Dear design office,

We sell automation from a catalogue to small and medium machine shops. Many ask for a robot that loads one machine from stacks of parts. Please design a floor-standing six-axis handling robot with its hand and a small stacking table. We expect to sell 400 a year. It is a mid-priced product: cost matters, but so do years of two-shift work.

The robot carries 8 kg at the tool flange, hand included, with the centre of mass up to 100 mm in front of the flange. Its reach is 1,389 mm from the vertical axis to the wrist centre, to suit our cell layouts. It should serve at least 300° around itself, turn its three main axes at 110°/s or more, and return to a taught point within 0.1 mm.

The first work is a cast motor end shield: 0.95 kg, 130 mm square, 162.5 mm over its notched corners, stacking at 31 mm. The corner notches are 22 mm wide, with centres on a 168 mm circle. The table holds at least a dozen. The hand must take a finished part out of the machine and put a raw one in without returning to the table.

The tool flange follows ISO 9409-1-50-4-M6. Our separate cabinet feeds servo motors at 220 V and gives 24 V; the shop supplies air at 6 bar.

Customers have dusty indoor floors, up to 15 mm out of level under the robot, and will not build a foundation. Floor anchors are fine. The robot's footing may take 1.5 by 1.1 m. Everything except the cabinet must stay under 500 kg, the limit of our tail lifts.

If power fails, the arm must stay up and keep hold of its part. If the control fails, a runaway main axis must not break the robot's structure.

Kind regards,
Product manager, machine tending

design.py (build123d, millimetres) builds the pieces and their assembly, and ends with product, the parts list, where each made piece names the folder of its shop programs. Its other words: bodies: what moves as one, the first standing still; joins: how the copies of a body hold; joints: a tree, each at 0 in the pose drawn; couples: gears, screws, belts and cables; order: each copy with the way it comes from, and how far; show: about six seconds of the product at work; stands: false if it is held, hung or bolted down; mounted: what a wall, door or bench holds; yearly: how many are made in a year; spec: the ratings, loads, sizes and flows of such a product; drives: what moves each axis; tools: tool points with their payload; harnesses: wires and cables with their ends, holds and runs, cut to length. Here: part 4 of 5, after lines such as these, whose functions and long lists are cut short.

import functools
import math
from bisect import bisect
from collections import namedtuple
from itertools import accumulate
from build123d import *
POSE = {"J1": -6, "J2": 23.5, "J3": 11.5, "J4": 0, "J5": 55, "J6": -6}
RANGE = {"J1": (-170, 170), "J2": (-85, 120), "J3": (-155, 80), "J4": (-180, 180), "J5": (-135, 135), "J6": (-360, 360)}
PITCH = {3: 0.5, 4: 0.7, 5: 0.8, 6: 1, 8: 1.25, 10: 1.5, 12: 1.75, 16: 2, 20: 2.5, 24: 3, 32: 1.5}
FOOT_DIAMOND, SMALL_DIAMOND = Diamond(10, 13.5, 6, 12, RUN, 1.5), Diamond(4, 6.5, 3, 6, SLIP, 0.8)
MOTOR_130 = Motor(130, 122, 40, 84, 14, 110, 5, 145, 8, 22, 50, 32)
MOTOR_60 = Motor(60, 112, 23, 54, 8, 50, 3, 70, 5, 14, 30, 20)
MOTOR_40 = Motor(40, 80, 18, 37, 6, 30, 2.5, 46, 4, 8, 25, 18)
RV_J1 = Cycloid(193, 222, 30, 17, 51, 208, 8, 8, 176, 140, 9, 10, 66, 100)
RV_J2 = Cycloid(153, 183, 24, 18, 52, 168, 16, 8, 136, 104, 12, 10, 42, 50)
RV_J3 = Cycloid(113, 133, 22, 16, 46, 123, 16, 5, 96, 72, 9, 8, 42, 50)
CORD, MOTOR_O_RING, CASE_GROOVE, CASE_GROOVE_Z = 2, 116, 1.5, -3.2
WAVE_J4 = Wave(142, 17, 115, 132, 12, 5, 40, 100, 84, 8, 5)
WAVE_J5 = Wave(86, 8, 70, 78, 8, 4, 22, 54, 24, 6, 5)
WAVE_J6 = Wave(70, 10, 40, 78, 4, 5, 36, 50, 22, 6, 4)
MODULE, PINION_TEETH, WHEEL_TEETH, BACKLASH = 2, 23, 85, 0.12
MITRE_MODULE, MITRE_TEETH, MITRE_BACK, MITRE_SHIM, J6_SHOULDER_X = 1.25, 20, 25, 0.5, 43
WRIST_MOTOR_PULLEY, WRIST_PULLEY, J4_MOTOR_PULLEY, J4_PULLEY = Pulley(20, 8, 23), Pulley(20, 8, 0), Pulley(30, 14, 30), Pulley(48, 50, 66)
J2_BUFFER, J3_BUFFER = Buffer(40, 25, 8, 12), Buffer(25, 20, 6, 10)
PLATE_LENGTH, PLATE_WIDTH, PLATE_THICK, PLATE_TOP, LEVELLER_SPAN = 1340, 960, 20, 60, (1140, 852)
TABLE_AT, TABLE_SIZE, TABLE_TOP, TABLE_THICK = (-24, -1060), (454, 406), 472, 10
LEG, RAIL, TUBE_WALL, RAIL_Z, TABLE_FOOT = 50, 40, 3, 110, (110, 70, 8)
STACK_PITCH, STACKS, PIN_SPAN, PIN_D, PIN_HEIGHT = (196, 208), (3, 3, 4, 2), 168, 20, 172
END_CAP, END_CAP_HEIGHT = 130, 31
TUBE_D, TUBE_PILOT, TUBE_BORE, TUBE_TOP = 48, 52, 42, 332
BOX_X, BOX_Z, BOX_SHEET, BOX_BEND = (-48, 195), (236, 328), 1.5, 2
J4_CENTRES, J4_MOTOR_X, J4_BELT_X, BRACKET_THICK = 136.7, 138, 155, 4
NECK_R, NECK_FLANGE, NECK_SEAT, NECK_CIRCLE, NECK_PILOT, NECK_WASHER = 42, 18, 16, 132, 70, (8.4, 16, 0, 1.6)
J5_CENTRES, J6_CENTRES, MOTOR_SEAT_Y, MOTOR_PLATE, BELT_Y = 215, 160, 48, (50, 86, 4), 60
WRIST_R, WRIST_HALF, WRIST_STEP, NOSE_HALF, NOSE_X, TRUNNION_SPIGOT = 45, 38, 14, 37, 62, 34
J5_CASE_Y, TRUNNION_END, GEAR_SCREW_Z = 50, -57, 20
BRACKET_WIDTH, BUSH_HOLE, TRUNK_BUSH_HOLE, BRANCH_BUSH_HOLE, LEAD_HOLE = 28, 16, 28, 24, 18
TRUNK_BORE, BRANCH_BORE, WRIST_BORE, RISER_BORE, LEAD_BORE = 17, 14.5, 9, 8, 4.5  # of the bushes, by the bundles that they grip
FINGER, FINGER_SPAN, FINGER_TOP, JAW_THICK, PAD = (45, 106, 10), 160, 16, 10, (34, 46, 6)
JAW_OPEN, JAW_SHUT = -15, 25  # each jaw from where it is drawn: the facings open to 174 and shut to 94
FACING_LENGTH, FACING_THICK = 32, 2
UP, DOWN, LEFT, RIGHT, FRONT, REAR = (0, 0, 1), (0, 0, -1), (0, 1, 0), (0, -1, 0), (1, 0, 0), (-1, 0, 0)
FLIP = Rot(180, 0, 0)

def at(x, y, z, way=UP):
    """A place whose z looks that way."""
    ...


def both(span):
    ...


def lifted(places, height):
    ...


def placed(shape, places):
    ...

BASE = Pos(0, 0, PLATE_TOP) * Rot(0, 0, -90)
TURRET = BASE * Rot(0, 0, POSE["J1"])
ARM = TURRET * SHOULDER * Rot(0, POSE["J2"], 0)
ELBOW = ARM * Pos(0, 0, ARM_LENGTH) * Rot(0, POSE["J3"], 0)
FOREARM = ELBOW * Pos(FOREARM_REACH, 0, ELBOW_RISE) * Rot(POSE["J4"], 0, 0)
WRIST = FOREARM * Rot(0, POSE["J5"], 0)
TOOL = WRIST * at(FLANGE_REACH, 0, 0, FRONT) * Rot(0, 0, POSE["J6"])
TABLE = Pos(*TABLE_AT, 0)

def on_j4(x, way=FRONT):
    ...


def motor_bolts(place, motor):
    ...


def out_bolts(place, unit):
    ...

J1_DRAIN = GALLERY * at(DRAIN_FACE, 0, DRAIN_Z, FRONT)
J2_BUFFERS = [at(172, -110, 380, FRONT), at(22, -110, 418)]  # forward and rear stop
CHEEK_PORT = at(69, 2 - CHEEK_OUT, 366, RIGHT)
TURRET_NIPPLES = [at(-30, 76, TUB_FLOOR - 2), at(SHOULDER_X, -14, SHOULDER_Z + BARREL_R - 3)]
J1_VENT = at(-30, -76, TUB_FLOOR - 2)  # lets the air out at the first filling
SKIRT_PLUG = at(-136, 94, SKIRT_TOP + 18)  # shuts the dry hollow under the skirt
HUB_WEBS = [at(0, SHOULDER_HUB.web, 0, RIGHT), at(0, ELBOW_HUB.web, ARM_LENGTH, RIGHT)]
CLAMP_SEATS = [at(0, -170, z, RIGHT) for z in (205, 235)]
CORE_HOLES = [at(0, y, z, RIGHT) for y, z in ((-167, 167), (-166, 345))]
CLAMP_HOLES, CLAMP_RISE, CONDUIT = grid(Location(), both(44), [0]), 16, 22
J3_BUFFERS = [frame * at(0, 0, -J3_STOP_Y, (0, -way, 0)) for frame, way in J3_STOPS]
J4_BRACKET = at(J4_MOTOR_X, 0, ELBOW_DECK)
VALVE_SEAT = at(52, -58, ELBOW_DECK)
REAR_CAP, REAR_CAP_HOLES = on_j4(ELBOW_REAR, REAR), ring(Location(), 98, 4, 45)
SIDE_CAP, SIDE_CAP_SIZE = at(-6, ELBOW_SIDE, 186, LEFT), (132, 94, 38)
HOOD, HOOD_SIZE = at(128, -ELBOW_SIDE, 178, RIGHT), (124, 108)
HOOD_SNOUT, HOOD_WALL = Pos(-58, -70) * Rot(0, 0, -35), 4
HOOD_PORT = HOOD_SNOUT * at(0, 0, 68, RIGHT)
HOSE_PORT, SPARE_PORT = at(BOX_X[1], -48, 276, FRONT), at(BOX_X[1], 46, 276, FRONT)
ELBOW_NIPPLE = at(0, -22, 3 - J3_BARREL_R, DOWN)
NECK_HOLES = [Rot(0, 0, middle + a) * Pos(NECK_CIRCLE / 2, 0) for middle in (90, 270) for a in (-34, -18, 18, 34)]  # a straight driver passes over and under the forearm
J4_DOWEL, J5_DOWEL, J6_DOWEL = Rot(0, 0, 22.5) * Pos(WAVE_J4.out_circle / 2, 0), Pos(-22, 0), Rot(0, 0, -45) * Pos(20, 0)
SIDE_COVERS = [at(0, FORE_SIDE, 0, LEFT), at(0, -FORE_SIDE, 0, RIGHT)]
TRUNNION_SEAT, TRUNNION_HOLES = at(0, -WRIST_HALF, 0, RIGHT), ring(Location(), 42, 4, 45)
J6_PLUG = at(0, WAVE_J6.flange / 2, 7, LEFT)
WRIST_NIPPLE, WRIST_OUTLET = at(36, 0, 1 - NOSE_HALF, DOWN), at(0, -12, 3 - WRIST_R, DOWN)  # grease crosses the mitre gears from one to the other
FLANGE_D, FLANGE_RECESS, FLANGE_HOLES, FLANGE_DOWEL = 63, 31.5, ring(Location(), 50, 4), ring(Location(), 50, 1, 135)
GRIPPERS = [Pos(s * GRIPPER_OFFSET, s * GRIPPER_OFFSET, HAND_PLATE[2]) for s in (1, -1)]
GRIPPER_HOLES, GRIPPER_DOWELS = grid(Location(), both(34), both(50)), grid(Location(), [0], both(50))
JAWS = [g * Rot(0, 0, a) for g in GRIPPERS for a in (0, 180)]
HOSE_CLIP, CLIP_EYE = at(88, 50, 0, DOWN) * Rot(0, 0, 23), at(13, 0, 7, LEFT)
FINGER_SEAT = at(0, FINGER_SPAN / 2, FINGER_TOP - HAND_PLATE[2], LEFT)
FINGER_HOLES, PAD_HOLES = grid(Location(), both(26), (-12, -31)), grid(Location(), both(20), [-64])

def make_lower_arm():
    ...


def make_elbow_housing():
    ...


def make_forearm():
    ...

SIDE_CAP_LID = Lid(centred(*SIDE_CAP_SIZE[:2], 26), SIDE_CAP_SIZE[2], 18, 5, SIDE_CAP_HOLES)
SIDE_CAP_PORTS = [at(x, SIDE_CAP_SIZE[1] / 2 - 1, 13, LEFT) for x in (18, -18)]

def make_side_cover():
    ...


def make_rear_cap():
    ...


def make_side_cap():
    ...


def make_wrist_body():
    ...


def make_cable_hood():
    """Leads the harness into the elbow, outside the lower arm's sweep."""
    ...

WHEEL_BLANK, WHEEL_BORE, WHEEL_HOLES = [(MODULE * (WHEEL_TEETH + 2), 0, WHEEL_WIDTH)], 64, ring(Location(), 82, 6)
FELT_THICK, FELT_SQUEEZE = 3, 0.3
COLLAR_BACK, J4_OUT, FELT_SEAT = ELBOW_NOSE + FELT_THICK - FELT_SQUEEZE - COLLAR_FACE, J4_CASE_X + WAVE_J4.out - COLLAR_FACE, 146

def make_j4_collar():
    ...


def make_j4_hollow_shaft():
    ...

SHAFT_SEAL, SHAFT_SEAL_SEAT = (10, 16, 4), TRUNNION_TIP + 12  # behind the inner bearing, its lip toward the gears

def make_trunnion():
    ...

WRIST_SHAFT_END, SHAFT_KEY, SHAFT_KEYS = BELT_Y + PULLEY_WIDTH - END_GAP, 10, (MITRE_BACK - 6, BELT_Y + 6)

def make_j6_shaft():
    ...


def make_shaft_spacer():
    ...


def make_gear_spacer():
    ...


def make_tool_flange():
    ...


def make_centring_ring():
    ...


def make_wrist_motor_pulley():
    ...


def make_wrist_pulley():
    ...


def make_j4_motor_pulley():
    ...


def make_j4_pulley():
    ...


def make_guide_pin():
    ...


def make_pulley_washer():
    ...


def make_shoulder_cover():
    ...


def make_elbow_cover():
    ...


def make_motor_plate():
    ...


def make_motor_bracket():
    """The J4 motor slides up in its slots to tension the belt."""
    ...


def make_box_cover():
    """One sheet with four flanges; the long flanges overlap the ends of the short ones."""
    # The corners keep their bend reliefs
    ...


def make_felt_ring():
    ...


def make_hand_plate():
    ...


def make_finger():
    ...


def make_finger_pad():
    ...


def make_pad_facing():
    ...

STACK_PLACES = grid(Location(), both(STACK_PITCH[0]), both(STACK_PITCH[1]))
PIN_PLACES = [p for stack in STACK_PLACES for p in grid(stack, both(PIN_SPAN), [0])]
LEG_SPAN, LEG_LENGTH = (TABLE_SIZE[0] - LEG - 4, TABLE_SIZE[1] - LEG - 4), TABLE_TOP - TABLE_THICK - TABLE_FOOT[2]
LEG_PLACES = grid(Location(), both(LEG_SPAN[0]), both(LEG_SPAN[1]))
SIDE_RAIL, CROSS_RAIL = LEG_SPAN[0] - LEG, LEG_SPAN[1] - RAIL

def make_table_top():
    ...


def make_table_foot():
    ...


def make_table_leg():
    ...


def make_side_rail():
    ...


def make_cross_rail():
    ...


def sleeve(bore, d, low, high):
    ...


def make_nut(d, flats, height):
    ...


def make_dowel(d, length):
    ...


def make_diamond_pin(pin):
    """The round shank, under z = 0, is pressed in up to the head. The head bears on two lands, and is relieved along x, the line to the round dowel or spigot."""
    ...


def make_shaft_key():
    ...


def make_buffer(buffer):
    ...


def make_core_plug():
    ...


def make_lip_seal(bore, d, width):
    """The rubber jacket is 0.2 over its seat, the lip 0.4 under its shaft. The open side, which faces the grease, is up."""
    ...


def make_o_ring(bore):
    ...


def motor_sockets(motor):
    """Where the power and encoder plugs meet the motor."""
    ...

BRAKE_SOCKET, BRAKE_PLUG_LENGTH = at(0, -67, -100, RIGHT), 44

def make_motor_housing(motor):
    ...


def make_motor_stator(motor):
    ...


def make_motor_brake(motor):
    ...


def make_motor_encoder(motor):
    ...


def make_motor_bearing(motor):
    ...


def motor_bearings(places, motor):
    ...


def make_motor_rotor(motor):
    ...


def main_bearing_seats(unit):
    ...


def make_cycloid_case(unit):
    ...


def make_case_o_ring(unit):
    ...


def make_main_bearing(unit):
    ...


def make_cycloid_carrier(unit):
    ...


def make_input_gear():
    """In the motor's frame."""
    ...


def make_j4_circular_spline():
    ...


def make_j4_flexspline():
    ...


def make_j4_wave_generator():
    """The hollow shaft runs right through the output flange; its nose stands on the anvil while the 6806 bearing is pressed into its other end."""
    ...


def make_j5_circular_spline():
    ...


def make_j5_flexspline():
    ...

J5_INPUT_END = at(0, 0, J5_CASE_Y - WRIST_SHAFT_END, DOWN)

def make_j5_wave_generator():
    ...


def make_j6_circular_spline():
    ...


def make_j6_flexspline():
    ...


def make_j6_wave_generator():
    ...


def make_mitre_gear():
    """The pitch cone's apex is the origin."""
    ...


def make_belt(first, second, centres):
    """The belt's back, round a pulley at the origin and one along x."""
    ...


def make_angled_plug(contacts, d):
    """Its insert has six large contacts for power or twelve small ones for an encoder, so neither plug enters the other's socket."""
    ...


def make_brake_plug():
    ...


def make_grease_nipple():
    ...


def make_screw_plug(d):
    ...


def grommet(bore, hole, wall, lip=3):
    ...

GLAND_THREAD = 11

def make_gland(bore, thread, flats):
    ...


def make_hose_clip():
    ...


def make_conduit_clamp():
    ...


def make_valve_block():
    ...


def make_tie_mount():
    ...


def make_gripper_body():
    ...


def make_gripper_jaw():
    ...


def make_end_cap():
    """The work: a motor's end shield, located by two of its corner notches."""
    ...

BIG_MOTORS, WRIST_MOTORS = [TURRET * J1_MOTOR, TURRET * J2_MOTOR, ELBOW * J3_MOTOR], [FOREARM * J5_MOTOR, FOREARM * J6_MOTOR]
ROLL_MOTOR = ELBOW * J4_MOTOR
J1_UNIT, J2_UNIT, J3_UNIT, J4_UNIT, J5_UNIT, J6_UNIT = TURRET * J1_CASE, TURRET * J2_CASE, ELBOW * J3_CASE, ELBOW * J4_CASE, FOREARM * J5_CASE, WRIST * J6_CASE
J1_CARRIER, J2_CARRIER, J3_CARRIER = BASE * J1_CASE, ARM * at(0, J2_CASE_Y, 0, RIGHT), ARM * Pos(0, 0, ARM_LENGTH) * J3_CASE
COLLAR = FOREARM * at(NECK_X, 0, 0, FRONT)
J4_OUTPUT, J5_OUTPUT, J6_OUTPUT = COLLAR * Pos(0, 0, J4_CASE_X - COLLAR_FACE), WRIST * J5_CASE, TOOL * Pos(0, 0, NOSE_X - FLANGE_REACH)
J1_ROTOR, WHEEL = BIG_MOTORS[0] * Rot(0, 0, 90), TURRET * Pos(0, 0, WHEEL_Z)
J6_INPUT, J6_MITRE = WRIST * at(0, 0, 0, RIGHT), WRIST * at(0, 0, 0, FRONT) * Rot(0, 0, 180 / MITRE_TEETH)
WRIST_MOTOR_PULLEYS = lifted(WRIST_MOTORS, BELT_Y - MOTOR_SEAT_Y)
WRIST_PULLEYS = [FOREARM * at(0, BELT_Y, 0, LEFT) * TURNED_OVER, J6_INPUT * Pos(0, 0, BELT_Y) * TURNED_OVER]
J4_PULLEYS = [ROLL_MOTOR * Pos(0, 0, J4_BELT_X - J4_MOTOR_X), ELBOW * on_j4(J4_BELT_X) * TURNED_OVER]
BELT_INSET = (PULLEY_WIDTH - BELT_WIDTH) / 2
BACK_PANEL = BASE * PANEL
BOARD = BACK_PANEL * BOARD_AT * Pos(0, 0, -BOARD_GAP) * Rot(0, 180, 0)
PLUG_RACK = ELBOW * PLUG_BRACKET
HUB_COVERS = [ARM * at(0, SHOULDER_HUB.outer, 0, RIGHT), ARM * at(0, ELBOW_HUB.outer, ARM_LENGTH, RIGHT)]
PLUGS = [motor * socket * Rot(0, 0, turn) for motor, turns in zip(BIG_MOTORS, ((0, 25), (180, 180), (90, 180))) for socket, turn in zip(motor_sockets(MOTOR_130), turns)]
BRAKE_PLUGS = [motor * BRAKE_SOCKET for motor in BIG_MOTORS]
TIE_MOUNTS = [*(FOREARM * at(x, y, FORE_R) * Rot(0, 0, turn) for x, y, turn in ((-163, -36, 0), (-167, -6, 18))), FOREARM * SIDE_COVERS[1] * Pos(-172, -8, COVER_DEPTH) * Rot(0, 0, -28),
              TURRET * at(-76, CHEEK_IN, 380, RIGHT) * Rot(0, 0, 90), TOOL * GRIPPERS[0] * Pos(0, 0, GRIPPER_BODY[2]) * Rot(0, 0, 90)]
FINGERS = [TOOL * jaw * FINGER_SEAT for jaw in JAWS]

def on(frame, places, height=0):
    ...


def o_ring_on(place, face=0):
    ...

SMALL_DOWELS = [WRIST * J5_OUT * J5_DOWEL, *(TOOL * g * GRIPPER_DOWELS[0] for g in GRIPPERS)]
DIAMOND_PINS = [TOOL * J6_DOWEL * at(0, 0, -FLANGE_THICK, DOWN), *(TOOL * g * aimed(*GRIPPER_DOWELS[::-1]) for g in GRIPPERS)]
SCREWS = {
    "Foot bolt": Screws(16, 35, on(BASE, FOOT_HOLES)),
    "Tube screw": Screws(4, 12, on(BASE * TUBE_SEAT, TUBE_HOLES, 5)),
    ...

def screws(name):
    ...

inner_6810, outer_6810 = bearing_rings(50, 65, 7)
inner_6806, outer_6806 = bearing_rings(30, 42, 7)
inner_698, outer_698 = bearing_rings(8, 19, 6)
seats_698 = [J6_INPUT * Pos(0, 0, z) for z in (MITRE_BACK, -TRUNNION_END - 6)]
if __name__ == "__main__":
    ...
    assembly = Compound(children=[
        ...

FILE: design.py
        TURRET * CHEEK_PORT * make_gland(CONDUIT, 32, 36),  # Conduit gland-1
        *placed(make_grease_nipple(), [*on(TURRET, TURRET_NIPPLES), ELBOW * ELBOW_NIPPLE, WRIST * WRIST_NIPPLE]),  # Grease nipple
        *placed(make_screw_plug(8), [TURRET * J1_VENT, *on(ARM, HUB_WEBS), TURRET * SKIRT_PLUG, WRIST * WRIST_OUTLET]),  # Vent plug
        *placed(make_motor_housing(MOTOR_130), BIG_MOTORS),  # Motor 130 housing
        *placed(make_motor_stator(MOTOR_130), BIG_MOTORS),  # Motor 130 stator
        *placed(make_motor_brake(MOTOR_130), BIG_MOTORS),  # Motor 130 brake
        *placed(make_motor_encoder(MOTOR_130), BIG_MOTORS),  # Motor 130 encoder
        *placed(make_motor_bearing(MOTOR_130), motor_bearings(BIG_MOTORS, MOTOR_130)),  # Motor 130 bearing
        *placed(make_motor_rotor(MOTOR_130), [J1_ROTOR, *BIG_MOTORS[1:]]),  # Motor 130 rotor
        *placed(make_o_ring(MOTOR_O_RING), map(o_ring_on, BIG_MOTORS)),  # Motor O-ring
        *placed(make_angled_plug(6, 2), PLUGS[::2]),  # Angled plug
        *placed(make_angled_plug(12, 1), PLUGS[1::2]),  # Encoder plug
        *placed(make_brake_plug(), BRAKE_PLUGS),  # Brake plug
        *placed(make_lip_seal(40, 55, 8), lifted(BIG_MOTORS[1:], 10)),  # Input seal
        J2_UNIT * make_cycloid_case(RV_J2),  # J2 reducer case-1
        J2_UNIT * Pos(0, 0, CASE_GROOVE_Z) * make_case_o_ring(RV_J2),  # J2 case O-ring-1
        J2_CARRIER * make_cycloid_carrier(RV_J2),  # J2 reducer carrier-1
        *placed(make_main_bearing(RV_J2), [J2_UNIT * Pos(0, 0, z) for z in main_bearing_seats(RV_J2)]),  # J2 main bearing
        BIG_MOTORS[1] * make_input_gear(),  # J2 input gear-1
        *placed(make_o_ring(RV_J2.o_ring), [o_ring_on(J2_CARRIER, RV_J2.out), o_ring_on(J3_CARRIER, RV_J3.out)]),  # Output O-ring
        ARM * make_lower_arm(),  # Lower arm-1
        *placed(make_core_plug(), on(ARM, CORE_HOLES)),  # Core plug
        HUB_COVERS[0] * make_shoulder_cover(),  # Shoulder cover-1
        HUB_COVERS[1] * make_elbow_cover(),  # Elbow cover-1
        *placed(make_conduit_clamp(), on(ARM, CLAMP_SEATS)),  # Conduit clamp
        ELBOW * make_elbow_housing(),  # Elbow housing-1
        *placed(make_buffer(J3_BUFFER), on(ELBOW, J3_BUFFERS)),  # J3 buffer
        J3_UNIT * make_cycloid_case(RV_J3),  # J3 reducer case-1
        J3_UNIT * Pos(0, 0, CASE_GROOVE_Z) * make_case_o_ring(RV_J3),  # J3 case O-ring-1
        J3_CARRIER * make_cycloid_carrier(RV_J3),  # J3 reducer carrier-1
        *placed(make_main_bearing(RV_J3), [J3_UNIT * Pos(0, 0, z) for z in main_bearing_seats(RV_J3)]),  # J3 main bearing
        BIG_MOTORS[2] * make_input_gear(),  # J3 input gear-1
        J4_UNIT * make_j4_circular_spline(),  # J4 circular spline-1
        J4_OUTPUT * make_j4_flexspline(),  # J4 flexspline-1
        J4_UNIT * make_j4_wave_generator(),  # J4 wave generator-1
        ROLL_MOTOR * make_motor_housing(MOTOR_60),  # Motor 60 housing-1
        ROLL_MOTOR * make_motor_stator(MOTOR_60),  # Motor 60 stator-1
        ROLL_MOTOR * make_motor_brake(MOTOR_60),  # Motor 60 brake-1
        ROLL_MOTOR * make_motor_encoder(MOTOR_60),  # Motor 60 encoder-1
        *placed(make_motor_bearing(MOTOR_60), motor_bearings([ROLL_MOTOR], MOTOR_60)),  # Motor 60 bearing
        ROLL_MOTOR * make_motor_rotor(MOTOR_60),  # Motor 60 rotor-1
        ELBOW * J4_BRACKET * make_motor_bracket(),  # Motor bracket-1
        *placed(make_nut(5, 8, 4.7), lifted(motor_bolts(ROLL_MOTOR, MOTOR_60), BRACKET_THICK)),  # Motor nut
        J4_PULLEYS[0] * make_j4_motor_pulley(),  # J4 motor pulley-1
        J4_PULLEYS[1] * make_j4_pulley(),  # J4 pulley-1
        J4_PULLEYS[0] * Pos(0, 0, BELT_INSET) * Rot(0, 0, 180) * make_belt(J4_MOTOR_PULLEY, J4_PULLEY, J4_CENTRES),  # J4 belt-1
        ELBOW * on_j4(J4_BELT_X) * inner_6806,  # Bearing 6806 inner-1
        ELBOW * on_j4(J4_BELT_X) * outer_6806,  # Bearing 6806 outer-1
        ELBOW * VALVE_SEAT * make_valve_block(),  # Valve block-1
        ELBOW * REAR_CAP * make_rear_cap(),  # Rear cap-1
        ELBOW * SIDE_CAP * make_side_cap(),  # Side cap-1
        ELBOW * HOOD * make_cable_hood(),  # Cable hood-1
        ELBOW * HOOD * HOOD_PORT * make_gland(CONDUIT, 25, 32),  # Hood gland-1
        ELBOW * HOOD * HOOD_PORT * Pos(0, 0, -HOOD_WALL) * FLIP * make_nut(25, 32, 6),  # Gland nut-1
        *placed(grommet(LEAD_BORE, LEAD_HOLE, SIDE_CAP_LID.wall, 2), on(ELBOW * SIDE_CAP, SIDE_CAP_PORTS, 0.5)),  # Lead grommet
        ELBOW * make_box_cover(),  # Box cover-1
        ELBOW * HOSE_PORT * grommet(11, 20, BOX_SHEET, 2),  # Hose grommet-1
        ELBOW * SPARE_PORT * grommet(0, 40, BOX_SHEET, 2),  # Blanking plug-1
        COLLAR * make_j4_collar(),  # J4 collar-1
        COLLAR * Pos(0, 0, COLLAR_BACK - FELT_THICK) * make_felt_ring(),  # Felt ring-1
        COLLAR * Pos(0, 0, 4) * make_j4_hollow_shaft(),  # J4 hollow shaft-1
        FOREARM * make_forearm(),  # Forearm-1
        *placed(sleeve(*NECK_WASHER), on(COLLAR, NECK_HOLES, NECK_SEAT)),  # Neck washer
        *placed(make_side_cover(), on(FOREARM, SIDE_COVERS)),  # Side cover
        *placed(make_tie_mount(), TIE_MOUNTS),  # Tie mount
        *placed(make_motor_housing(MOTOR_40), WRIST_MOTORS),  # Motor 40 housing
        *placed(make_motor_stator(MOTOR_40), WRIST_MOTORS),  # Motor 40 stator
        *placed(make_motor_brake(MOTOR_40), WRIST_MOTORS),  # Motor 40 brake
        *placed(make_motor_encoder(MOTOR_40), WRIST_MOTORS),  # Motor 40 encoder
        *placed(make_motor_bearing(MOTOR_40), motor_bearings(WRIST_MOTORS, MOTOR_40)),  # Motor 40 bearing
        *placed(make_motor_rotor(MOTOR_40), WRIST_MOTORS),  # Motor 40 rotor
        *placed(make_motor_plate(), WRIST_MOTORS),  # Motor plate
        *placed(make_wrist_motor_pulley(), WRIST_MOTOR_PULLEYS),  # Wrist motor pulley
        *placed(make_wrist_pulley(), WRIST_PULLEYS),  # Wrist pulley
        *placed(make_pulley_washer(), [p * FLIP for p in WRIST_PULLEYS]),  # Pulley washer
        WRIST_MOTOR_PULLEYS[0] * Pos(0, 0, BELT_INSET) * make_belt(WRIST_MOTOR_PULLEY, WRIST_PULLEY, J5_CENTRES),  # J5 belt-1
        WRIST_MOTOR_PULLEYS[1] * Pos(0, 0, BELT_INSET) * make_belt(WRIST_MOTOR_PULLEY, WRIST_PULLEY, J6_CENTRES),  # J6 belt-1
        J5_UNIT * make_j5_circular_spline(),  # J5 circular spline-1
        J5_OUTPUT * make_j5_flexspline(),  # J5 flexspline-1
        J5_UNIT * make_j5_wave_generator(),  # J5 wave generator-1
        WRIST * make_wrist_body(),  # Wrist body-1
        WRIST * TRUNNION_SEAT * make_trunnion(),  # Trunnion-1
        WRIST * TRUNNION_SEAT * Pos(0, 0, 8) * inner_6810,  # Bearing 6810 inner-1
        WRIST * TRUNNION_SEAT * Pos(0, 0, 8) * outer_6810,  # Bearing 6810 outer-1
        WRIST * TRUNNION_SEAT * Pos(0, 0, 2.5) * make_lip_seal(50, 65, 5),  # Trunnion seal-1
        *placed(inner_698, seats_698),  # Bearing 698 inner
        *placed(outer_698, seats_698),  # Bearing 698 outer
        J6_INPUT * make_j6_shaft(),  # J6 shaft-1
        WRIST * TRUNNION_SEAT * at(0, 0, SHAFT_SEAL_SEAT, DOWN) * make_lip_seal(*SHAFT_SEAL),  # Shaft seal-1
        *placed(make_shaft_key(), [*(J6_INPUT * Pos(0, 0, z) for z in SHAFT_KEYS), J6_MITRE * Pos(0, 0, SHAFT_KEYS[0])]),  # Shaft key
        J6_INPUT * Pos(0, 0, -TRUNNION_END) * make_shaft_spacer(),  # Shaft spacer-1
        *placed(make_mitre_gear(), [J6_INPUT, J6_MITRE]),  # Mitre gear
        J6_MITRE * Pos(0, 0, MITRE_BACK) * sleeve(8.1, 14, 0, MITRE_SHIM),  # Gear shim-1
        J6_MITRE * Pos(0, 0, MITRE_BACK + MITRE_SHIM) * make_gear_spacer(),  # Gear spacer-1
        J6_UNIT * make_j6_circular_spline(),  # J6 circular spline-1
        J6_OUTPUT * make_j6_flexspline(),  # J6 flexspline-1
        J6_MITRE * Pos(0, 0, NOSE_X) * make_j6_wave_generator(),  # J6 wave generator-1
        TOOL * make_tool_flange(),  # Tool flange-1
        TOOL * FLANGE_DOWEL[0] * Pos(0, 0, -8) * make_dowel(6, 16),  # Dowel-1
        COLLAR * J4_DOWEL * Pos(0, 0, J4_OUT / 2 - 15) * make_dowel(6, 30),  # Neck dowel-1
        *placed(make_dowel(4, 12), lifted(SMALL_DOWELS, -6)),  # Small dowel
        *placed(make_diamond_pin(SMALL_DIAMOND), DIAMOND_PINS),  # Diamond pin
        TOOL * make_centring_ring(),  # Centring ring-1
        TOOL * make_hand_plate(),  # Hand plate-1
        TOOL * HOSE_CLIP * make_hose_clip(),  # Hose clip-1
        *placed(make_gripper_body(), on(TOOL, GRIPPERS)),  # Gripper body
        *placed(make_gripper_jaw(), on(TOOL, JAWS)),  # Gripper jaw
        *placed(make_finger(), FINGERS),  # Finger
        *placed(make_finger_pad(), lifted(FINGERS, -PAD[2])),  # Finger pad
        *placed(make_pad_facing(), lifted(FINGERS, -PAD[2] - FACING_THICK)),  # Pad facing
        TABLE * Pos(0, 0, TABLE_TOP - TABLE_THICK) * make_table_top(),  # Table top-1
        *placed(make_table_leg(), on(TABLE, LEG_PLACES, TABLE_FOOT[2])),  # Table leg
        *placed(make_table_foot(), [TABLE * p * Rot(0, 0, 180 * (p.position.X < 0)) for p in LEG_PLACES]),  # Table foot
        *placed(make_side_rail(), [TABLE * at(-SIDE_RAIL / 2, y, RAIL_Z, FRONT) for y in both(LEG_SPAN[1])]),  # Side rail
        TABLE * at(0, -CROSS_RAIL / 2, RAIL_Z, LEFT) * make_cross_rail(),  # Cross rail-1
        *placed(make_guide_pin(), on(TABLE, PIN_PLACES, TABLE_TOP)),  # Guide pin
        *placed(make_end_cap(), [TABLE * p * Pos(0, 0, TABLE_TOP + k * END_CAP_HEIGHT) * Rot(0, 0, 45) for p, count in zip(STACK_PLACES, STACKS) for k in range(count)]),  # End cap
        *screws("Foot bolt"),  # Foot bolt
        *screws("Tube screw"),  # Tube screw
        *screws("J1 output screw"),  # J1 output screw
        *screws("Panel screw"),  # Panel screw
        *screws("Socket screw"),  # Socket screw
        *screws("Board screw"),  # Board screw
        *screws("Earth screw"),  # Earth screw
        *screws("Bridge screw"),  # Bridge screw
        *screws("Stop screw"),  # Stop screw
        *screws("Zero plate screw"),  # Zero plate screw
        *screws("J1 case screw"),  # J1 case screw
        *screws("Hole plug"),  # Hole plug
        *screws("Wheel screw"),  # Wheel screw
        *screws("Pinion screw"),  # Pinion screw
        *screws("Input gear screw"),  # Input gear screw
        *screws("Motor screw"),  # Motor screw
        *screws("Zero screw"),  # Zero screw
        *screws("Tie bar screw"),  # Tie bar screw
        *screws("J2 case screw"),  # J2 case screw
        *screws("J2 output screw"),  # J2 output screw
        *screws("J3 output screw"),  # J3 output screw
        *screws("Hub cover screw"),  # Hub cover screw
        *screws("Clamp screw"),  # Clamp screw
        *screws("J3 case screw"),  # J3 case screw
        *screws("J4 case screw"),  # J4 case screw
        *screws("J4 motor screw"),  # J4 motor screw
        *screws("Motor bracket screw"),  # Motor bracket screw
        *screws("Valve screw"),  # Valve screw
        *screws("Elbow bracket screw"),  # Elbow bracket screw
        *screws("Rear cap screw"),  # Rear cap screw
        *screws("Side cap screw"),  # Side cap screw

        *screws("Hood screw"),  # Hood screw
        *screws("Box screw"),  # Box screw
        *screws("Collar screw"),  # Collar screw
        *screws("Hollow shaft screw"),  # Hollow shaft screw
        *screws("Neck screw"),  # Neck screw
        *screws("Forearm bracket screw"),  # Forearm bracket screw
        *screws("Wrist motor screw"),  # Wrist motor screw
        *screws("Motor plate screw"),  # Motor plate screw
        *screws("J5 case screw"),  # J5 case screw
        *screws("Side cover screw"),  # Side cover screw
        *screws("J5 output screw"),  # J5 output screw
        *screws("Trunnion screw"),  # Trunnion screw
        *screws("J6 case screw"),  # J6 case screw
        *screws("Grease plug"),  # Grease plug
        *screws("Flange screw"),  # Flange screw
        *screws("Hand screw"),  # Hand screw
        *screws("Clip screw"),  # Clip screw
        *screws("Gripper screw"),  # Gripper screw
        *screws("Finger screw"),  # Finger screw
        *screws("Pad screw"),  # Pad screw
        *screws("Pulley set screw"),  # Pulley set screw
        *screws("Pulley end screw"),  # Pulley end screw
        *screws("Gear set screw"),  # Gear set screw
        *screws("Pin screw"),  # Pin screw
    ])


# ================================================================ The product
def some(name, *numbers):
    return [f"{name}-{k}" for k in numbers]


def span(name, first, last):
    return some(name, *range(first, last + 1))


def one(*names):
    return [f"{name}-1" for name in names]


def all_of(*names):
    return [copy for name in names for copy in span(name, 1, len(SCREWS[name].places))]


def point(place, x=0, y=0, z=0):
    return [round(v, 3) for v in (place * Pos(x, y, z)).position]


def toward(place, way=UP):
    return [round(v, 6) for v in ((place * Pos(*way)).position - place.position).normalized()]


def motor_case(side, k):
    return [f"Motor {side} {part}-{k}" for part in ("housing", "stator", "brake", "encoder")] + some(f"Motor {side} bearing", 2 * k - 1, 2 * k)


def whole_motor(side, k):
    return motor_case(side, k) + some(f"Motor {side} rotor", k)


def cycloid_case(joint):
    return [*one(f"{joint} reducer case", f"{joint} case O-ring"), *some(f"{joint} main bearing", 1, 2)]


def wave_unit(joint):
    return one(f"{joint} circular spline", f"{joint} flexspline", f"{joint} wave generator")


def bearing(size, k=1):
    return [f"Bearing {size} inner-{k}", f"Bearing {size} outer-{k}"]


def threads(d, depth, places, male=False, pitch=None):
    return [{"male": male, "d": d, "pitch": pitch or PITCH[d], "from": point(p), "to": point(p, z=-depth)} for p in places]


def bought(name, material, finish, grams, **more):
    return {"bought": name, "material": material, "finish": finish, "grams": grams, **more}


def motor_pieces(motor, name, grams):
    housing, stator, rotor, brake = (0.26, 0.34, 0.23, 0.12) if motor is MOTOR_130 else (0.38, 0.28, 0.15, 0.14)
    shares = {"housing": (housing, "aluminium", "#1b1a1a paint"), "stator": (stator, "copper", "copper"), "rotor": (rotor, "steel", "steel"), "brake": (brake, "steel", "blackened steel"),
              "encoder": (0.02, "PBT-GF30", "green plastic"), "bearing": (0.015, "steel", "steel")}
    pieces = {f"Motor {motor.side} {part}": bought(name, material, finish, round(share * grams)) for part, (share, material, finish) in shares.items()}
    if motor is MOTOR_130:
        pieces["Motor 130 rotor"]["threads"] = threads(6, 17, [Pos(0, 0, motor.reach)])
        pieces["Motor 130 housing"]["threads"] = threads(23, 9, lifted(motor_sockets(motor), 9), True, 1) + threads(12, 9, lifted([BRAKE_SOCKET], 9), True, 1)
    return pieces


def cycloid_pieces(joint, unit, name, grams):
    return {f"{joint} reducer case": bought(name, "steel", "blackened steel", round(0.3 * grams)),
            f"{joint} reducer carrier": bought(name, "steel", "steel", round(0.58 * grams), threads=threads(unit.out_bolt, 20, out_bolts(Pos(0, 0, unit.out), unit))),
            f"{joint} main bearing": bought(name, "steel", "steel", round(0.03 * grams)),
            f"{joint} case O-ring": bought(name, "rubber NBR", "black rubber", 2),
            **({"J1 centre gear": bought(name, "steel", "steel", 800, threads=threads(5, 10, WHEEL_HOLES))} if unit is RV_J1 else {f"{joint} input gear": bought(name, "steel", "steel", 400)})}


def wave_pieces(joint, unit, depth, name, grams, case_threads=(), shaft_threads=()):
    return {f"{joint} circular spline": bought(name, "steel", "blackened steel", round(0.64 * grams), threads=case_threads),
            f"{joint} flexspline": bought(name, "steel", "steel", round(0.25 * grams), threads=threads(unit.out_bolt, depth, out_bolts(Pos(0, 0, unit.out), unit))),
            f"{joint} wave generator": bought(name, "steel", "steel", round(0.11 * grams), threads=shaft_threads)}


ORANGE, GREY, BLACK = "#f5821f paint", "#33353f paint", "#1f1c1b paint"
MADE = [
    ("cast iron", GREY, ["Base"]),
    ("ductile iron", ORANGE, ["Turret", "Lower arm"]),
    ("aluminium A356", ORANGE, ["Elbow housing", "Forearm", "Wrist body"]),  # heat-treated to T6 by the foundry
    ("aluminium A356", ORANGE, ["Side cover", "Rear cap", "Side cap"]),
    ("PA12", ORANGE, ["Cable hood"]),
    ("aluminium 6061-T6", ORANGE, ["J4 collar"]),
    ("aluminium 6061-T6", "aluminium", ["Wrist motor pulley", "Wrist pulley", "J4 motor pulley", "J4 pulley", "Hand plate", "Finger"]),
    ("steel DC01", ORANGE, ["Box cover", "Shoulder cover", "Elbow cover"]),
    ("mild steel S235", "zinc steel", ["Connector plate", "Tie bridge", "Elbow bracket", "Plug bracket", "Forearm bracket", "Tie bar", "Motor plate", "Motor bracket", "Pulley washer", "Finger pad"]),
    ("mild steel S235", "blackened steel", ["Zero plate"]),
    ("structural steel S355", "zinc steel", ["Stop block"]),
    ("aluminium 6061-T6", BLACK, ["Cable guard"]),
    ("mild steel S235", BLACK, ["Floor plate", "Table top", "Table leg", "Table foot", "Side rail", "Cross rail"]),
    ("free-cutting steel 11SMnPb30", "#f9a03c paint", ["Guide pin"]),
    ("case-hardening steel 16MnCr5", "steel", ["J1 pinion", "J1 wheel"]),
    ("steel C45", "blackened steel", ["Cable tube", "Stop pin", "J4 hollow shaft", "Trunnion", "J6 shaft", "Shaft spacer", "Gear spacer", "End washer", "Tool flange", "Centring ring"]),
    ("felt", "black felt", ["Felt ring"]),
    ("rubber NBR", "black rubber", ["Pad facing"]),
]
GRIPPER = "wide parallel gripper, a pneumatic cylinder of bore 16 for each jaw, stroke 80, 6 bar"
BATTERY = "battery box with clip-on lid and three AA cells, 4.5 V, with lead"
BRIGHT_SCREWS = ("Finger screw", "Pad screw", "Clip screw", "Gripper screw", "J6 case screw", "Box screw", "Grease plug")
PIECES = {
    **{name: {"folder": name.lower().replace(" ", "_"), "material": material, "finish": finish} for material, finish, names in MADE for name in names},
    "Encoder board": {"folder": "encoder_board", "material": "FR4", "finish": "green plastic"},
    **{name: {"bought": f"{kind.standard} M{kind.d}x{kind.length}", "finish": "zinc steel" if name in BRIGHT_SCREWS else "blackened steel"} for name, kind in SCREWS.items()},
    **motor_pieces(MOTOR_130, "AC servo motor 130 mm, 220 V 1.5 kW, 6 Nm 6 A, with 24 V brake and 17-bit absolute encoder", 8500),
    **motor_pieces(MOTOR_60, "AC servo motor 60 mm, 220 V 400 W, 1.27 Nm 2.6 A, with 24 V brake and 17-bit absolute encoder", 1700),
    **motor_pieces(MOTOR_40, "AC servo motor 40 mm, 220 V 100 W, 0.32 Nm 1.1 A, with 24 V brake and 17-bit absolute encoder", 640),
    **cycloid_pieces("J1", RV_J1, "hollow cycloidal reducer RV-50C class, 32.54:1, 490 Nm", 14600),
    **cycloid_pieces("J2", RV_J2, "cycloidal reducer RV-60N class, 121:1, 600 Nm", 8900),
    **cycloid_pieces("J3", RV_J3, "cycloidal reducer RV-25N class, 121:1, 245 Nm", 3800),
    **wave_pieces("J4", WAVE_J4, 13, "hollow strain wave reducer size 32, 50:1, sealed, with crossed roller bearing", 4100),
    **wave_pieces("J5", WAVE_J5, 10.5, "flat strain wave reducer size 20, 100:1, 28 Nm, 57 Nm peak, sealed, with keyed input shaft and crossed roller bearing", 900,
                  shaft_threads=threads(3, 8, [J5_INPUT_END])),
    **wave_pieces("J6", WAVE_J6, 9, "strain wave gearbox size 17, 50:1, sealed, square flange, with crossed roller bearing", 900, case_threads=threads(4, 7, [J6_PLUG])),
    **{f"Bearing {size} {side}": bought(f"ball bearing {size}-2RS", "steel", "steel", grams) for size, grams in ((6812, 52), (6810, 26), (6806, 13), (698, 3.6)) for side in ("inner", "outer")},
    "Motor nut": {"bought": "ISO4032 M5"},
    "Lock nut": {"bought": "ISO4032 M24", "finish": "blackened steel"},
    "Clinch nut": {"bought": "CLINCH M4"},
    "Gear shim": bought("shim ring DIN 988 8x14x0.5", "steel", "steel", 0.4),
    "Neck washer": {"bought": "ISO7089 M8", "finish": "blackened steel"},
    **{name: {"bought": f"ISO2338 {size}"} for name, size in (("Dowel", "6x16"), ("Neck dowel", "6x30"), ("Small dowel", "4x12"), ("Foot dowel", "10x24"))},
    **{name: bought(f"hardened diamond locating pin, head {pin.d}x{pin.height}, press-fit shank {pin.shank}x{pin.root}", "steel", "steel", grams)
       for name, pin, grams in (("Foot diamond pin", FOOT_DIAMOND, 8), ("Diamond pin", SMALL_DIAMOND, 0.7))},
    "Shaft key": bought("parallel key DIN 6885 A 3x3x10", "steel", "steel", 0.7),
    "Core plug": bought("core plug DIN 443, 40", "steel", ORANGE, 19),
    "Tube bush": bought("push-in end bush for a 42 mm bore", "PA6", "black plastic", 8),
    **{name: bought(f"polyurethane stop buffer {b.d}x{b.height}, 90 Shore A, with an M{b.stud} stud", "TPU", "black rubber", grams, threads=threads(b.stud, b.reach, [Location()], True))
       for name, b, grams in (("J2 buffer", J2_BUFFER, 55), ("J3 buffer", J3_BUFFER, 18))},
    "J1 O-ring": {"bought": f"ORING {RV_J1.o_ring}x{CORD}"},
    "Tube O-ring": {"bought": f"ORING {TUBE_PILOT}x{CORD}"},
    "Output O-ring": {"bought": f"ORING {RV_J2.o_ring}x{CORD}"},
    "Motor O-ring": {"bought": f"ORING {MOTOR_O_RING}x{CORD}"},
    "Tube seal": bought("radial lip seal 48x62x8", "rubber NBR", "black rubber", 16),
    "Input seal": bought("radial lip seal 40x55x8", "rubber NBR", "black rubber", 14),
    "Trunnion seal": bought("radial lip seal 50x65x5", "rubber NBR", "black rubber", 9),
    "Shaft seal": bought("radial lip seal 10x16x4", "rubber NBR", "black rubber", 1),
    "Hose grommet": bought("grommet 11 for a 20 mm hole", "rubber NBR", "black rubber", 3),
    "Blanking plug": bought("blanking grommet for a 40 mm hole", "TPE", "#f5821f plastic", 8),
    "J4 belt": bought("toothed belt HTD 470-5M-9", "rubber CR", "black rubber", 16),
    "J5 belt": bought("toothed belt HTD 530-5M-9", "rubber CR", "black rubber", 18),
    "J6 belt": bought("toothed belt HTD 420-5M-9", "rubber CR", "black rubber", 15),
    "Mitre gear": bought("hardened mitre gear, module 1.25, 20 teeth, bore 8 with keyway", "steel", "steel", 32, threads=threads(4, 6, [at(10, 0, GEAR_SCREW_Z, FRONT)])),
    **{name: bought(f"angled circular {kind}", "aluminium", "#4f6448 paint", 70, threads=threads(23, 9, [Pos(0, 0, 9)], pitch=1))
       for name, kind in (("Angled plug", "motor plug M23, 6 pins"), ("Encoder plug", "signal plug M23, 12 pins, screened"))},
    "Brake plug": bought("straight circular plug M12, 3 pins, metal shell", "brass", "chrome", 25, threads=threads(12, 9, [Pos(0, 0, 9)], pitch=1)),
    "Eye bolt": bought("eye bolt DIN 580 M10", "steel", "zinc steel", 110, threads=threads(10, 17, [Location()], True)),
    "Grease nipple": bought("grease nipple DIN 71412 M6", "steel", "zinc steel", 4, threads=threads(6, 5, [Location()], True)),
    "Vent plug": bought("screw plug M8 with a captive seal", "steel", "zinc steel", 6, threads=threads(8, 8, [Location()], True)),
    "Drain plug": bought("screw plug M12 with a captive seal", "steel", "zinc steel", 16, threads=threads(12, 12, [Location()], True)),
    "Leveller": bought("hollow levelling screw M24", "steel", "blackened steel", 400, threads=threads(24, PLATE_TOP, [Pos(0, 0, PLATE_TOP + 2)], True)),
    "Power socket": bought("heavy-duty bulkhead socket size 10B, 42 crimp contacts and PE, 250 V 10 A", "aluminium", "grey paint", 160),
    "Signal socket": bought("heavy-duty bulkhead socket size 6B with locking lever, 24 contacts on a board adapter", "aluminium", "grey paint", 130),
    "Battery box": bought(BATTERY, "ABS", "black plastic", 20),
    "Battery lid": bought(BATTERY, "ABS", "black plastic", 8),
    "Cell": bought(BATTERY, "steel", "blue paint", 23),
    "Air inlet": bought("bulkhead push-in fitting for 4 mm tube", "brass", "chrome", 30, threads=threads(14, 16, [Location()], True, 1)),
    "Air inlet nut": bought("bulkhead nut M14x1", "brass", "chrome", 3, threads=threads(14, 4, [Pos(0, 0, 4)], pitch=1)),
    "Earth lock washer": bought("serrated lock washer DIN 6798 A 4.3", "steel", "zinc steel", 0.15),
    "Board spacer": bought("spacer 3.2x6x7", "brass", "chrome", 1.2),
    "Conduit gland": bought("conduit gland M32x1.5", "PA6", "black plastic", 20, threads=threads(32, GLAND_THREAD, [Location()], True)),
    "Hood gland": bought("conduit gland M25x1.5", "PA6", "black plastic", 18, threads=threads(25, GLAND_THREAD, [Location()], True, 1.5)),
    "Gland nut": bought("gland locknut M25x1.5", "PA6", "black plastic", 3, threads=threads(25, 6, [Pos(0, 0, 6)], pitch=1.5)),
    **{name: bought(f"split strain relief bush {bore} for a {hole} mm hole", "TPE", "black rubber", grams)
       for name, bore, hole, grams in (("Trunk bush", TRUNK_BORE, TRUNK_BUSH_HOLE, 4), ("Branch bush", BRANCH_BORE, BRANCH_BUSH_HOLE, 3), ("Fork bush", BRANCH_BORE, BRANCH_BUSH_HOLE, 3),
                                       ("Riser bush", RISER_BORE, BUSH_HOLE, 2), ("Cable bush", WRIST_BORE, BUSH_HOLE, 2))},
    "Lead grommet": bought("split grommet 4.5 for an 18 mm hole", "rubber NBR", "black rubber", 3),
    "Hose clip": bought("P-clip 11", "PA6", "white plastic", 1),
    "Conduit clamp": bought("conduit clamp", "PA6", "black plastic", 12),
    "Valve block": bought("two 5/2 solenoid valves 24 V 1 W on a manifold", "aluminium", "aluminium", 220),
    "Tie mount": bought("self-adhesive cable tie mount 25x25", "PA6", "white plastic", 2),
    "Gripper body": bought(GRIPPER, "aluminium", "aluminium", 430, threads=threads(5, 10, [p * FLIP for p in GRIPPER_HOLES])),
    "Gripper jaw": bought(GRIPPER, "steel", "steel", 110, threads=threads(5, 9.5, [FINGER_SEAT * p for p in FINGER_HOLES])),
    "End cap": bought("cast end shield, the workpiece", "aluminium", "#2b2829 paint", 950, prop=True),
}

BODIES = {
    "base": [],
    "turret": [*one("Turret", "Bearing 6812 outer", "Tube seal", "Stop pin", "Cable guard", "Tie bar", "Trunk bush", "Branch bush", "Conduit gland", "Input seal", "Vent plug"), "Tie mount-4", *cycloid_case("J1"), *cycloid_case("J2"),
               *motor_case(130, 1), *motor_case(130, 2), *some("Motor O-ring", 1, 2), *some("Eye bolt", 1, 2), *some("Grease nipple", 1, 2), *some("Angled plug", 1, 2),
               *some("Encoder plug", 1, 2), *some("Brake plug", 1, 2), *some("J2 buffer", 1, 2), *span("Hole plug", 5, 8), "Vent plug-4",
               *span("Motor screw", 1, 8), *all_of("J1 case screw", "Zero screw", "Tie bar screw", "J2 case screw")],
    "lower arm": [*one("Lower arm", "J2 reducer carrier", "J3 reducer carrier", "Shoulder cover", "Elbow cover"), *some("Output O-ring", 1, 2), *some("Conduit clamp", 1, 2),
                  *some("Vent plug", 2, 3), *some("Core plug", 1, 2), *all_of("J2 output screw", "J3 output screw", "Hub cover screw", "Clamp screw")],
    "elbow": [*one("Elbow housing", "J4 circular spline", "Motor bracket", "J4 belt", "Valve block", "Rear cap", "Side cap", "Cable hood", "Box cover", "Hose grommet", "Blanking plug"),
              *cycloid_case("J3"), *motor_case(130, 3), *motor_case(60, 1), "Motor O-ring-3", "Input seal-2", "Grease nipple-3", *some("Lead grommet", 1, 2),
              *one("Elbow bracket", "Plug bracket", "Fork bush", "Riser bush", "Hood gland", "Gland nut"), *some("Cable bush", 1, 3), *some("Clinch nut", 1, 2), *span("Earth lock washer", 2, 5),
              "Angled plug-3", "Encoder plug-3", "Brake plug-3", "Eye bolt-3", *some("J3 buffer", 1, 2), *some("Hole plug", 9, 10), *span("Motor screw", 9, 12), *span("Motor nut", 1, 4),
              *all_of("J3 case screw", "J4 case screw", "J4 motor screw", "Motor bracket screw", "Valve screw", "Elbow bracket screw", "Rear cap screw", "Side cap screw", "Hood screw", "Box screw")],
    "forearm": [*one("Forearm", "J4 flexspline", "J4 collar", "Felt ring", "J4 hollow shaft", "Bearing 6806 inner", "J5 circular spline", "J5 belt", "J6 belt", "Bearing 6810 outer",
                     "Trunnion seal"), *motor_case(40, 1), *motor_case(40, 2), *some("Motor plate", 1, 2), *some("Side cover", 1, 2), *span("Tie mount", 1, 3), "Forearm bracket-1", "Cable bush-2",
                "Neck dowel-1", *span("Neck washer", 1, 8),
                *all_of("Collar screw", "Hollow shaft screw", "Neck screw", "Forearm bracket screw", "Wrist motor screw", "Motor plate screw", "J5 case screw", "Side cover screw")],
    "wrist": [*one("Wrist body", "J5 flexspline", "Trunnion", "Bearing 6810 inner", "J6 circular spline", "Small dowel", "Shaft seal"), *some("Bearing 698 outer", 1, 2), "Grease nipple-4", "Vent plug-5",
              *all_of("J5 output screw", "Trunnion screw", "J6 case screw", "Grease plug")],
    "hand": [*one("Tool flange", "J6 flexspline", "Dowel", "Centring ring", "Hand plate", "Hose clip"), "Tie mount-5", *some("Gripper body", 1, 2), *some("Small dowel", 2, 3), *span("Diamond pin", 1, 3),
             *all_of("Clip screw", "Flange screw", "Hand screw", "Gripper screw")],
    "J1 rotor": one("Motor 130 rotor", "J1 pinion", "End washer", "Pinion screw"),
    "J1 input": [*one("J1 centre gear", "J1 wheel", "Bearing 6812 inner"), *all_of("Wheel screw")],
    "J2 rotor": ["Motor 130 rotor-2", "J2 input gear-1", "Input gear screw-1"],
    "J3 rotor": ["Motor 130 rotor-3", "J3 input gear-1", "Input gear screw-2"],
    "J4 rotor": ["Motor 60 rotor-1", "J4 motor pulley-1", "Pulley set screw-3"],
    "J4 input": [*one("J4 wave generator", "J4 pulley", "Bearing 6806 outer"), "Pulley set screw-4"],
    "J5 rotor": one("Motor 40 rotor", "Wrist motor pulley", "Pulley set screw"),
    "J5 input": one("J5 wave generator", "Wrist pulley", "Pulley washer", "Pulley end screw"),
    "J6 rotor": ["Motor 40 rotor-2", "Wrist motor pulley-2", "Pulley set screw-2"],
    "J6 cross shaft": [*one("J6 shaft", "Shaft spacer", "Mitre gear", "Gear set screw"), *some("Bearing 698 inner", 1, 2), *some("Shaft key", 1, 2),
                       "Wrist pulley-2", "Pulley washer-2", "Pulley end screw-2"],
    "J6 input": [*one("J6 wave generator", "Gear spacer", "Gear shim"), "Shaft key-3", "Mitre gear-2", "Gear set screw-2"],
    **{f"jaw {k}": [f"Gripper jaw-{k}", f"Finger-{k}", f"Finger pad-{k}", f"Pad facing-{k}", *span("Finger screw", 4 * k - 3, 4 * k), *some("Pad screw", 2 * k - 1, 2 * k)] for k in range(1, 5)},
}


def axis(name, carrier, link, frame, way):
    return {"name": name, "type": "hinge", "on": carrier, "moves": link, "at": point(frame), "axis": toward(frame, way), "range": [end - POSE[name] for end in RANGE[name]]}


def shaft(name, carrier, place, way=UP):
    return {"name": name, "type": "hinge", "on": carrier, "moves": name, "at": point(place), "axis": toward(place, way)}


HAND_CLEAR = {"J2": -3.5, "J3": -6.25}
JOINTS = [
    axis("J1", "base", "turret", J1_UNIT, DOWN), axis("J2", "turret", "lower arm", J2_UNIT, DOWN), axis("J3", "lower arm", "elbow", J3_UNIT, DOWN),
    axis("J4", "elbow", "forearm", J4_UNIT, UP), axis("J5", "forearm", "wrist", WRIST, LEFT), {**axis("J6", "wrist", "hand", TOOL, UP), "after": HAND_CLEAR},
    shaft("J1 rotor", "turret", J1_ROTOR, DOWN), shaft("J1 input", "turret", WHEEL), shaft("J2 rotor", "turret", BIG_MOTORS[1], DOWN), shaft("J3 rotor", "elbow", BIG_MOTORS[2], DOWN),
    shaft("J4 rotor", "elbow", ROLL_MOTOR), shaft("J4 input", "elbow", J4_UNIT), shaft("J5 rotor", "forearm", WRIST_MOTORS[0]), shaft("J5 input", "forearm", J5_UNIT, DOWN),
    shaft("J6 rotor", "forearm", WRIST_MOTORS[1]), shaft("J6 cross shaft", "wrist", J6_INPUT), shaft("J6 input", "wrist", J6_UNIT),
    *({"name": f"jaw {k}", "type": "slide", "on": "hand", "moves": f"jaw {k}", "at": point(finger), "axis": toward(finger, DOWN), "range": [JAW_OPEN, JAW_SHUT], "after": HAND_CLEAR}
      for k, finger in enumerate(FINGERS, 1)),
]
COUPLES = [
    {"follows": "J1 input", "drive": "J1", "ratio": -32.54, "between": one("J1 centre gear", "J1 reducer carrier"), "unit": True},
    {"follows": "J1 rotor", "drive": "J1 input", "ratio": -WHEEL_TEETH / PINION_TEETH, "between": one("J1 pinion", "J1 wheel")},
    {"follows": "J2 rotor", "drive": "J2", "ratio": 121, "between": one("J2 input gear", "J2 reducer carrier"), "unit": True},
    {"follows": "J3 rotor", "drive": "J3", "ratio": -121, "between": one("J3 input gear", "J3 reducer carrier"), "unit": True},
    {"follows": "J4 input", "drive": "J4", "ratio": -50, "between": one("J4 wave generator", "J4 flexspline"), "unit": True},
    {"follows": "J4 rotor", "drive": "J4 input", "between": one("J4 motor pulley", "J4 pulley"), "belt": "J4 belt-1"},
    {"follows": "J5 input", "drive": "J5", "ratio": -100, "between": one("J5 wave generator", "J5 flexspline"), "unit": True},
    {"follows": "J5 rotor", "drive": "J5 input", "between": one("Wrist motor pulley", "Wrist pulley"), "belt": "J5 belt-1"},
    {"follows": "J6 input", "drive": "J6", "ratio": -50, "between": one("J6 wave generator", "J6 flexspline"), "unit": True},
    {"follows": "J6 cross shaft", "drive": "J6 input", "ratio": -1, "between": some("Mitre gear", 1, 2)},
    # Bending J5 also turns the cross shaft's pulley, which the J6 motor makes up for; only its own turns are listed
    {"follows": "J6 rotor", "drive": "J6 cross shaft", "between": ["Wrist motor pulley-2", "Wrist pulley-2"], "belt": "J6 belt-1"},
]
# Torque: the lesser of the reducer's rating and the motor's torque times ratio and efficiency (0.8 cycloidal, 0.7 strain wave).
DRIVES = [
    *({"joint": joint, "by": [f"Motor {side} stator-{k}", f"Motor {side} rotor-{k}"], "rated": rated, "peak": peak, "speed": speed, "brake": True, **more}
      for joint, side, k, rated, peak, speed, more in (("J1", 130, 1, 490, 1225, 130, {}), ("J2", 130, 2, 580, 1500, 130, {}), ("J3", 130, 3, 245, 612, 130, {}),
                                                       ("J4", 60, 1, 70, 200, 270, {}), ("J5", 40, 1, 22, 54, 170, {}), ("J6", 40, 2, 10, 30, 455, {"with": "J5"}))),
    # A rack and pinion inside each gripper ties its two jaws together, and one valve works both; each jaw is listed as a drive
    *({"joint": f"jaw {k}", "by": [f"Gripper body-{(k + 1) // 2}", f"Gripper jaw-{k}"], "rated": 45, "peak": 54, "speed": 100} for k in range(1, 5)),
]


def put(copies, place=Location(), way=UP, travel=60):
    """A step of the order: the copies come from that way of the place."""
    return {"put": [copies] if isinstance(copies, str) else copies, "from": toward(place, way), "travel": travel}


def lead_in(copy, frame, *moves):
    """A step with several straight moves in a link's frame, from the copy's place outward."""
    return {"put": [copy], "path": [[round(v * Vector(move).length, 2) for v in toward(frame, move)] for move in moves]}


def drive_in(name, first=1, last=None):
    kind = SCREWS[name]
    return put(span(name, first, last or len(kind.places)), kind.places[first - 1], travel=kind.length + (10 if kind.standard == "ISO4026" else 2))


def sidle_in(name, centre, lift):
    """Screws that come in from the side, under an overhang, and are turned with a bent key."""
    kind = SCREWS[name]
    return [{"put": [f"{name}-{k}"], "path": [[v * (kind.length + lift) for v in toward(p)], [round(v, 1) for v in (p.position - centre.position).normalized() * 60]]}
            for k, p in enumerate(kind.places, 1)]


def group(name, first, *steps):
    return {"group": name, "steps": [{"put": [first] if isinstance(first, str) else first}, *steps]}


def big_motor_steps(k, copies):
    place = BIG_MOTORS[k - 1]
    return [put(f"Motor O-ring-{k}", place, DOWN), put(copies, place, DOWN, 200), drive_in("Motor screw", 4 * k - 3, 4 * k),
            put(f"Angled plug-{k}", PLUGS[2 * k - 2], travel=12), put(f"Encoder plug-{k}", PLUGS[2 * k - 1], travel=12), put(f"Brake plug-{k}", BRAKE_PLUGS[k - 1], travel=12)]


def wrist_motor_group(k):
    place = WRIST_MOTORS[k - 1]
    return group(f"wrist motor {k}", whole_motor(40, k), put(f"Motor plate-{k}", place), drive_in("Wrist motor screw", 4 * k - 3, 4 * k), put(f"Wrist motor pulley-{k}", place),
                 drive_in("Pulley set screw", k, k))


def wrist_motor_steps(k):
    return [put(f"@wrist motor {k}", WRIST_MOTORS[k - 1], travel=130), drive_in("Motor plate screw", 4 * k - 3, 4 * k)]


def wrist_pulley_steps(k):
    return [*(put(f"{name}-{k}", WRIST_PULLEYS[k - 1], DOWN) for name in ("Wrist pulley", "Pulley washer")), drive_in("Pulley end screw", k, k)]


def belt_step(name):
    return {"put": one(name), "in_place": "wound"}


def finger_steps(k):
    place = FINGERS[k - 1]
    return [put(f"Finger-{k}", place, travel=20), drive_in("Finger screw", 4 * k - 3, 4 * k), put(f"Finger pad-{k}", place, DOWN, 20), drive_in("Pad screw", 2 * k - 1, 2 * k),
            put(f"Pad facing-{k}", place, DOWN, 10)]


HAND_PINS = [*some("Small dowel", 2, 3), *some("Diamond pin", 2, 3)]
BENCH_GROUPS = [
    group("J1 reducer", [*cycloid_case("J1"), *one("J1 reducer carrier", "J1 centre gear")], put("J1 wheel-1"), drive_in("Wheel screw"), put(bearing(6812))),
    group("turret", "Turret-1", put("@J1 reducer", way=DOWN, travel=90), drive_in("J1 case screw"), put("Stop pin-1", way=DOWN),
          drive_in("Zero screw", 1, 1), drive_in("Zero screw", 2, 2), put([*some("Grease nipple", 1, 2), *some("Vent plug", 1, 4)]), put(some("Eye bolt", 1, 2)),
          drive_in("Hole plug", 5, 8), *(put(f"J2 buffer-{k}", p, travel=20) for k, p in enumerate(on(TURRET, J2_BUFFERS), 1)), put("Conduit gland-1", TURRET, RIGHT)),
    group("panel", "Connector plate-1", put(one("Power socket", "Signal socket"), BACK_PANEL), put([*one("Battery box", "Battery lid"), *span("Cell", 1, 3)], BACK_PANEL), drive_in("Socket screw"),
          put("Air inlet-1", BACK_PANEL), put("Air inlet nut-1", BOARD),
          put(span("Board spacer", 1, 4), BOARD), put("Encoder board-1", BOARD), drive_in("Board screw"), put("Earth lock washer-1", BOARD), drive_in("Earth screw")),
    group("J1 motor", whole_motor(130, 1), put("J1 pinion-1", J1_ROTOR), put("End washer-1", J1_ROTOR), drive_in("Pinion screw")),
    group("J4 reducer", wave_unit("J4"), put(bearing(6806), ELBOW, REAR), put("J4 pulley-1", ELBOW, REAR), drive_in("Pulley set screw", 4, 4)),
    group("J4 motor", "Motor bracket-1", put(whole_motor(60, 1), ELBOW, REAR), drive_in("J4 motor screw"), put(span("Motor nut", 1, 4), ROLL_MOTOR),
          put("J4 motor pulley-1", ROLL_MOTOR), drive_in("Pulley set screw", 3, 3)),
    group("plug bracket", "Plug bracket-1", put(some("Clinch nut", 1, 2), PLUG_RACK, travel=80)),
    group("elbow", "Elbow housing-1", lead_in("Elbow bracket-1", ELBOW, (0, 0, -2), (36, 0, 0), (0, 0, 120)), drive_in("Elbow bracket screw", 1, 2),
          lead_in("@plug bracket", ELBOW, (0, 21, -46), (300, 0, 0)), drive_in("Elbow bracket screw", 3, 4), put("Eye bolt-3", ELBOW, REAR, 20),
          put("Input seal-2", ELBOW, LEFT), put([*cycloid_case("J3"), *one("J3 reducer carrier", "J3 input gear")], J3_UNIT, travel=120),
          drive_in("J3 case screw"), *big_motor_steps(3, whole_motor(130, 3)), drive_in("Input gear screw", 2, 2), put("Output O-ring-2", J3_UNIT),
          *(put(f"J3 buffer-{k}", p, travel=14) for k, p in enumerate(on(ELBOW, J3_BUFFERS), 1)), drive_in("Hole plug", 9, 10),
          put("Grease nipple-3", ELBOW, DOWN), put("@J4 reducer", J4_UNIT, travel=100), drive_in("J4 case screw"), put("@J4 motor", ELBOW), drive_in("Motor bracket screw"),
          belt_step("J4 belt"), put("Valve block-1", ELBOW), drive_in("Valve screw")),
    group("hood", "Cable hood-1", put("Hood gland-1", ELBOW * HOOD * HOOD_PORT, travel=15),
          {"put": ["Gland nut-1"], "path": [[8 * v for v in toward(ELBOW * HOOD * HOOD_PORT, DOWN)], [120 * v for v in toward(ELBOW * HOOD * HOOD_SNOUT, (3, 62, -88))]]}),
    group("collar", "J4 collar-1", put("Felt ring-1", COLLAR, DOWN), put("Neck dowel-1", COLLAR)),
    group("J6 gearhead", wave_unit("J6"), put("Gear spacer-1", WRIST, REAR), put("Gear shim-1", WRIST, REAR), put("Shaft key-3", J6_MITRE, FRONT), put("Mitre gear-2", WRIST, REAR),
          drive_in("Gear set screw", 2, 2), drive_in("Grease plug")),
    group("trunnion", "Trunnion-1", put(bearing(6810), WRIST, LEFT), put("Shaft seal-1", WRIST, LEFT), put(bearing(698, 1), WRIST, LEFT), put("J6 shaft-1", WRIST, RIGHT, 80),
          put(bearing(698, 2), WRIST, RIGHT), put("Shaft spacer-1", WRIST, RIGHT), put(some("Shaft key", 1, 2), J6_INPUT, FRONT), put("Mitre gear-1", WRIST, LEFT),
          drive_in("Gear set screw", 1, 1), *wrist_pulley_steps(2)),
    group("wrist body", "Wrist body-1", put("Small dowel-1", WRIST, LEFT), put(["Grease nipple-4", "Vent plug-5"], WRIST, DOWN, 20)),
    wrist_motor_group(1), wrist_motor_group(2),
    group("flange", "Tool flange-1", put("Diamond pin-1", TOOL, DOWN), put("Dowel-1", TOOL)),
    group("hand", "Hand plate-1", put(HAND_PINS, TOOL), *(put([f"Gripper body-{k}", *some("Gripper jaw", 2 * k - 1, 2 * k)], TOOL) for k in (1, 2)), drive_in("Gripper screw"),
          *(step for k in range(1, 5) for step in finger_steps(k)), put("Hose clip-1", TOOL, DOWN), put("Tie mount-5", TOOL), drive_in("Clip screw")),
    group("box", "Box cover-1", put(one("Hose grommet", "Blanking plug"), ELBOW, FRONT, 10)),
]
# The robot is built and wired on a stand, with the base open below, and only then set on the floor plate.
ROBOT = group(
    "robot", "Base-1", drive_in("Hole plug", 1, 4), put("Drain plug-1", BASE * J1_DRAIN, travel=20), put("J1 O-ring-1"), put("@turret", travel=80), drive_in("J1 output screw"),
    put("Tube O-ring-1", way=DOWN, travel=200), put("Cable tube-1", way=DOWN, travel=340), drive_in("Tube screw"), put("Tube bush-1", way=DOWN, travel=200),
    put("Tie bridge-1", way=DOWN), drive_in("Bridge screw"), put("Stop block-1", BASE, REAR, 90), drive_in("Stop screw"), put("Zero plate-1", BASE, FRONT), drive_in("Zero plate screw"),
    put("Tube seal-1", travel=140), put("Tube bush-2", travel=140), put("Cable guard-1", travel=140), put("Tie bar-1"), drive_in("Tie bar screw"), put("Tie mount-4"),
    *big_motor_steps(1, "@J1 motor"),
    put("Input seal-1", TURRET, LEFT), put([*cycloid_case("J2"), *one("J2 reducer carrier", "J2 input gear")], J2_UNIT, travel=120), drive_in("J2 case screw"),
    *big_motor_steps(2, whole_motor(130, 2)), drive_in("Input gear screw", 1, 1),
    put("Output O-ring-1", J2_UNIT), put("Lower arm-1", J2_UNIT), drive_in("J2 output screw"), put(some("Core plug", 1, 2), ARM, RIGHT),
    put("@elbow", ELBOW, LEFT), drive_in("J3 output screw"), put(some("Vent plug", 2, 3), ARM, RIGHT), put(one("Shoulder cover", "Elbow cover"), ARM, RIGHT), drive_in("Hub cover screw"),
    put(one("Trunk bush", "Branch bush")), *(lead_in(bush, BASE, (0, 0, 20), (-50, 60, 0), (0, 0, -90)) for bush in some("Trunk bush", 2, 3)),
    lead_in("Fork bush-1", ELBOW, (12, 0, 0), (32, 0, -14), (0, -80, 0)), put("Riser bush-1", ELBOW), put(some("Conduit clamp", 1, 2), ARM, RIGHT), drive_in("Clamp screw"),
    put("@hood", ELBOW, RIGHT), drive_in("Hood screw"), put("@panel", BACK_PANEL), drive_in("Panel screw"),
    put("@collar", COLLAR), drive_in("Collar screw"), put("J4 hollow shaft-1", COLLAR, travel=120), drive_in("Hollow shaft screw"),
    put("Forearm-1", COLLAR),
    *({"put": span("Neck washer", k, k + 3), "path": [[20 * v for v in toward(COLLAR)], [60 * v for v in toward(FOREARM, way)]]} for k, way in ((1, UP), (5, DOWN))), drive_in("Neck screw"),
    put("Trunnion seal-1", FOREARM, RIGHT), put("@wrist body", FOREARM, FRONT, 120),
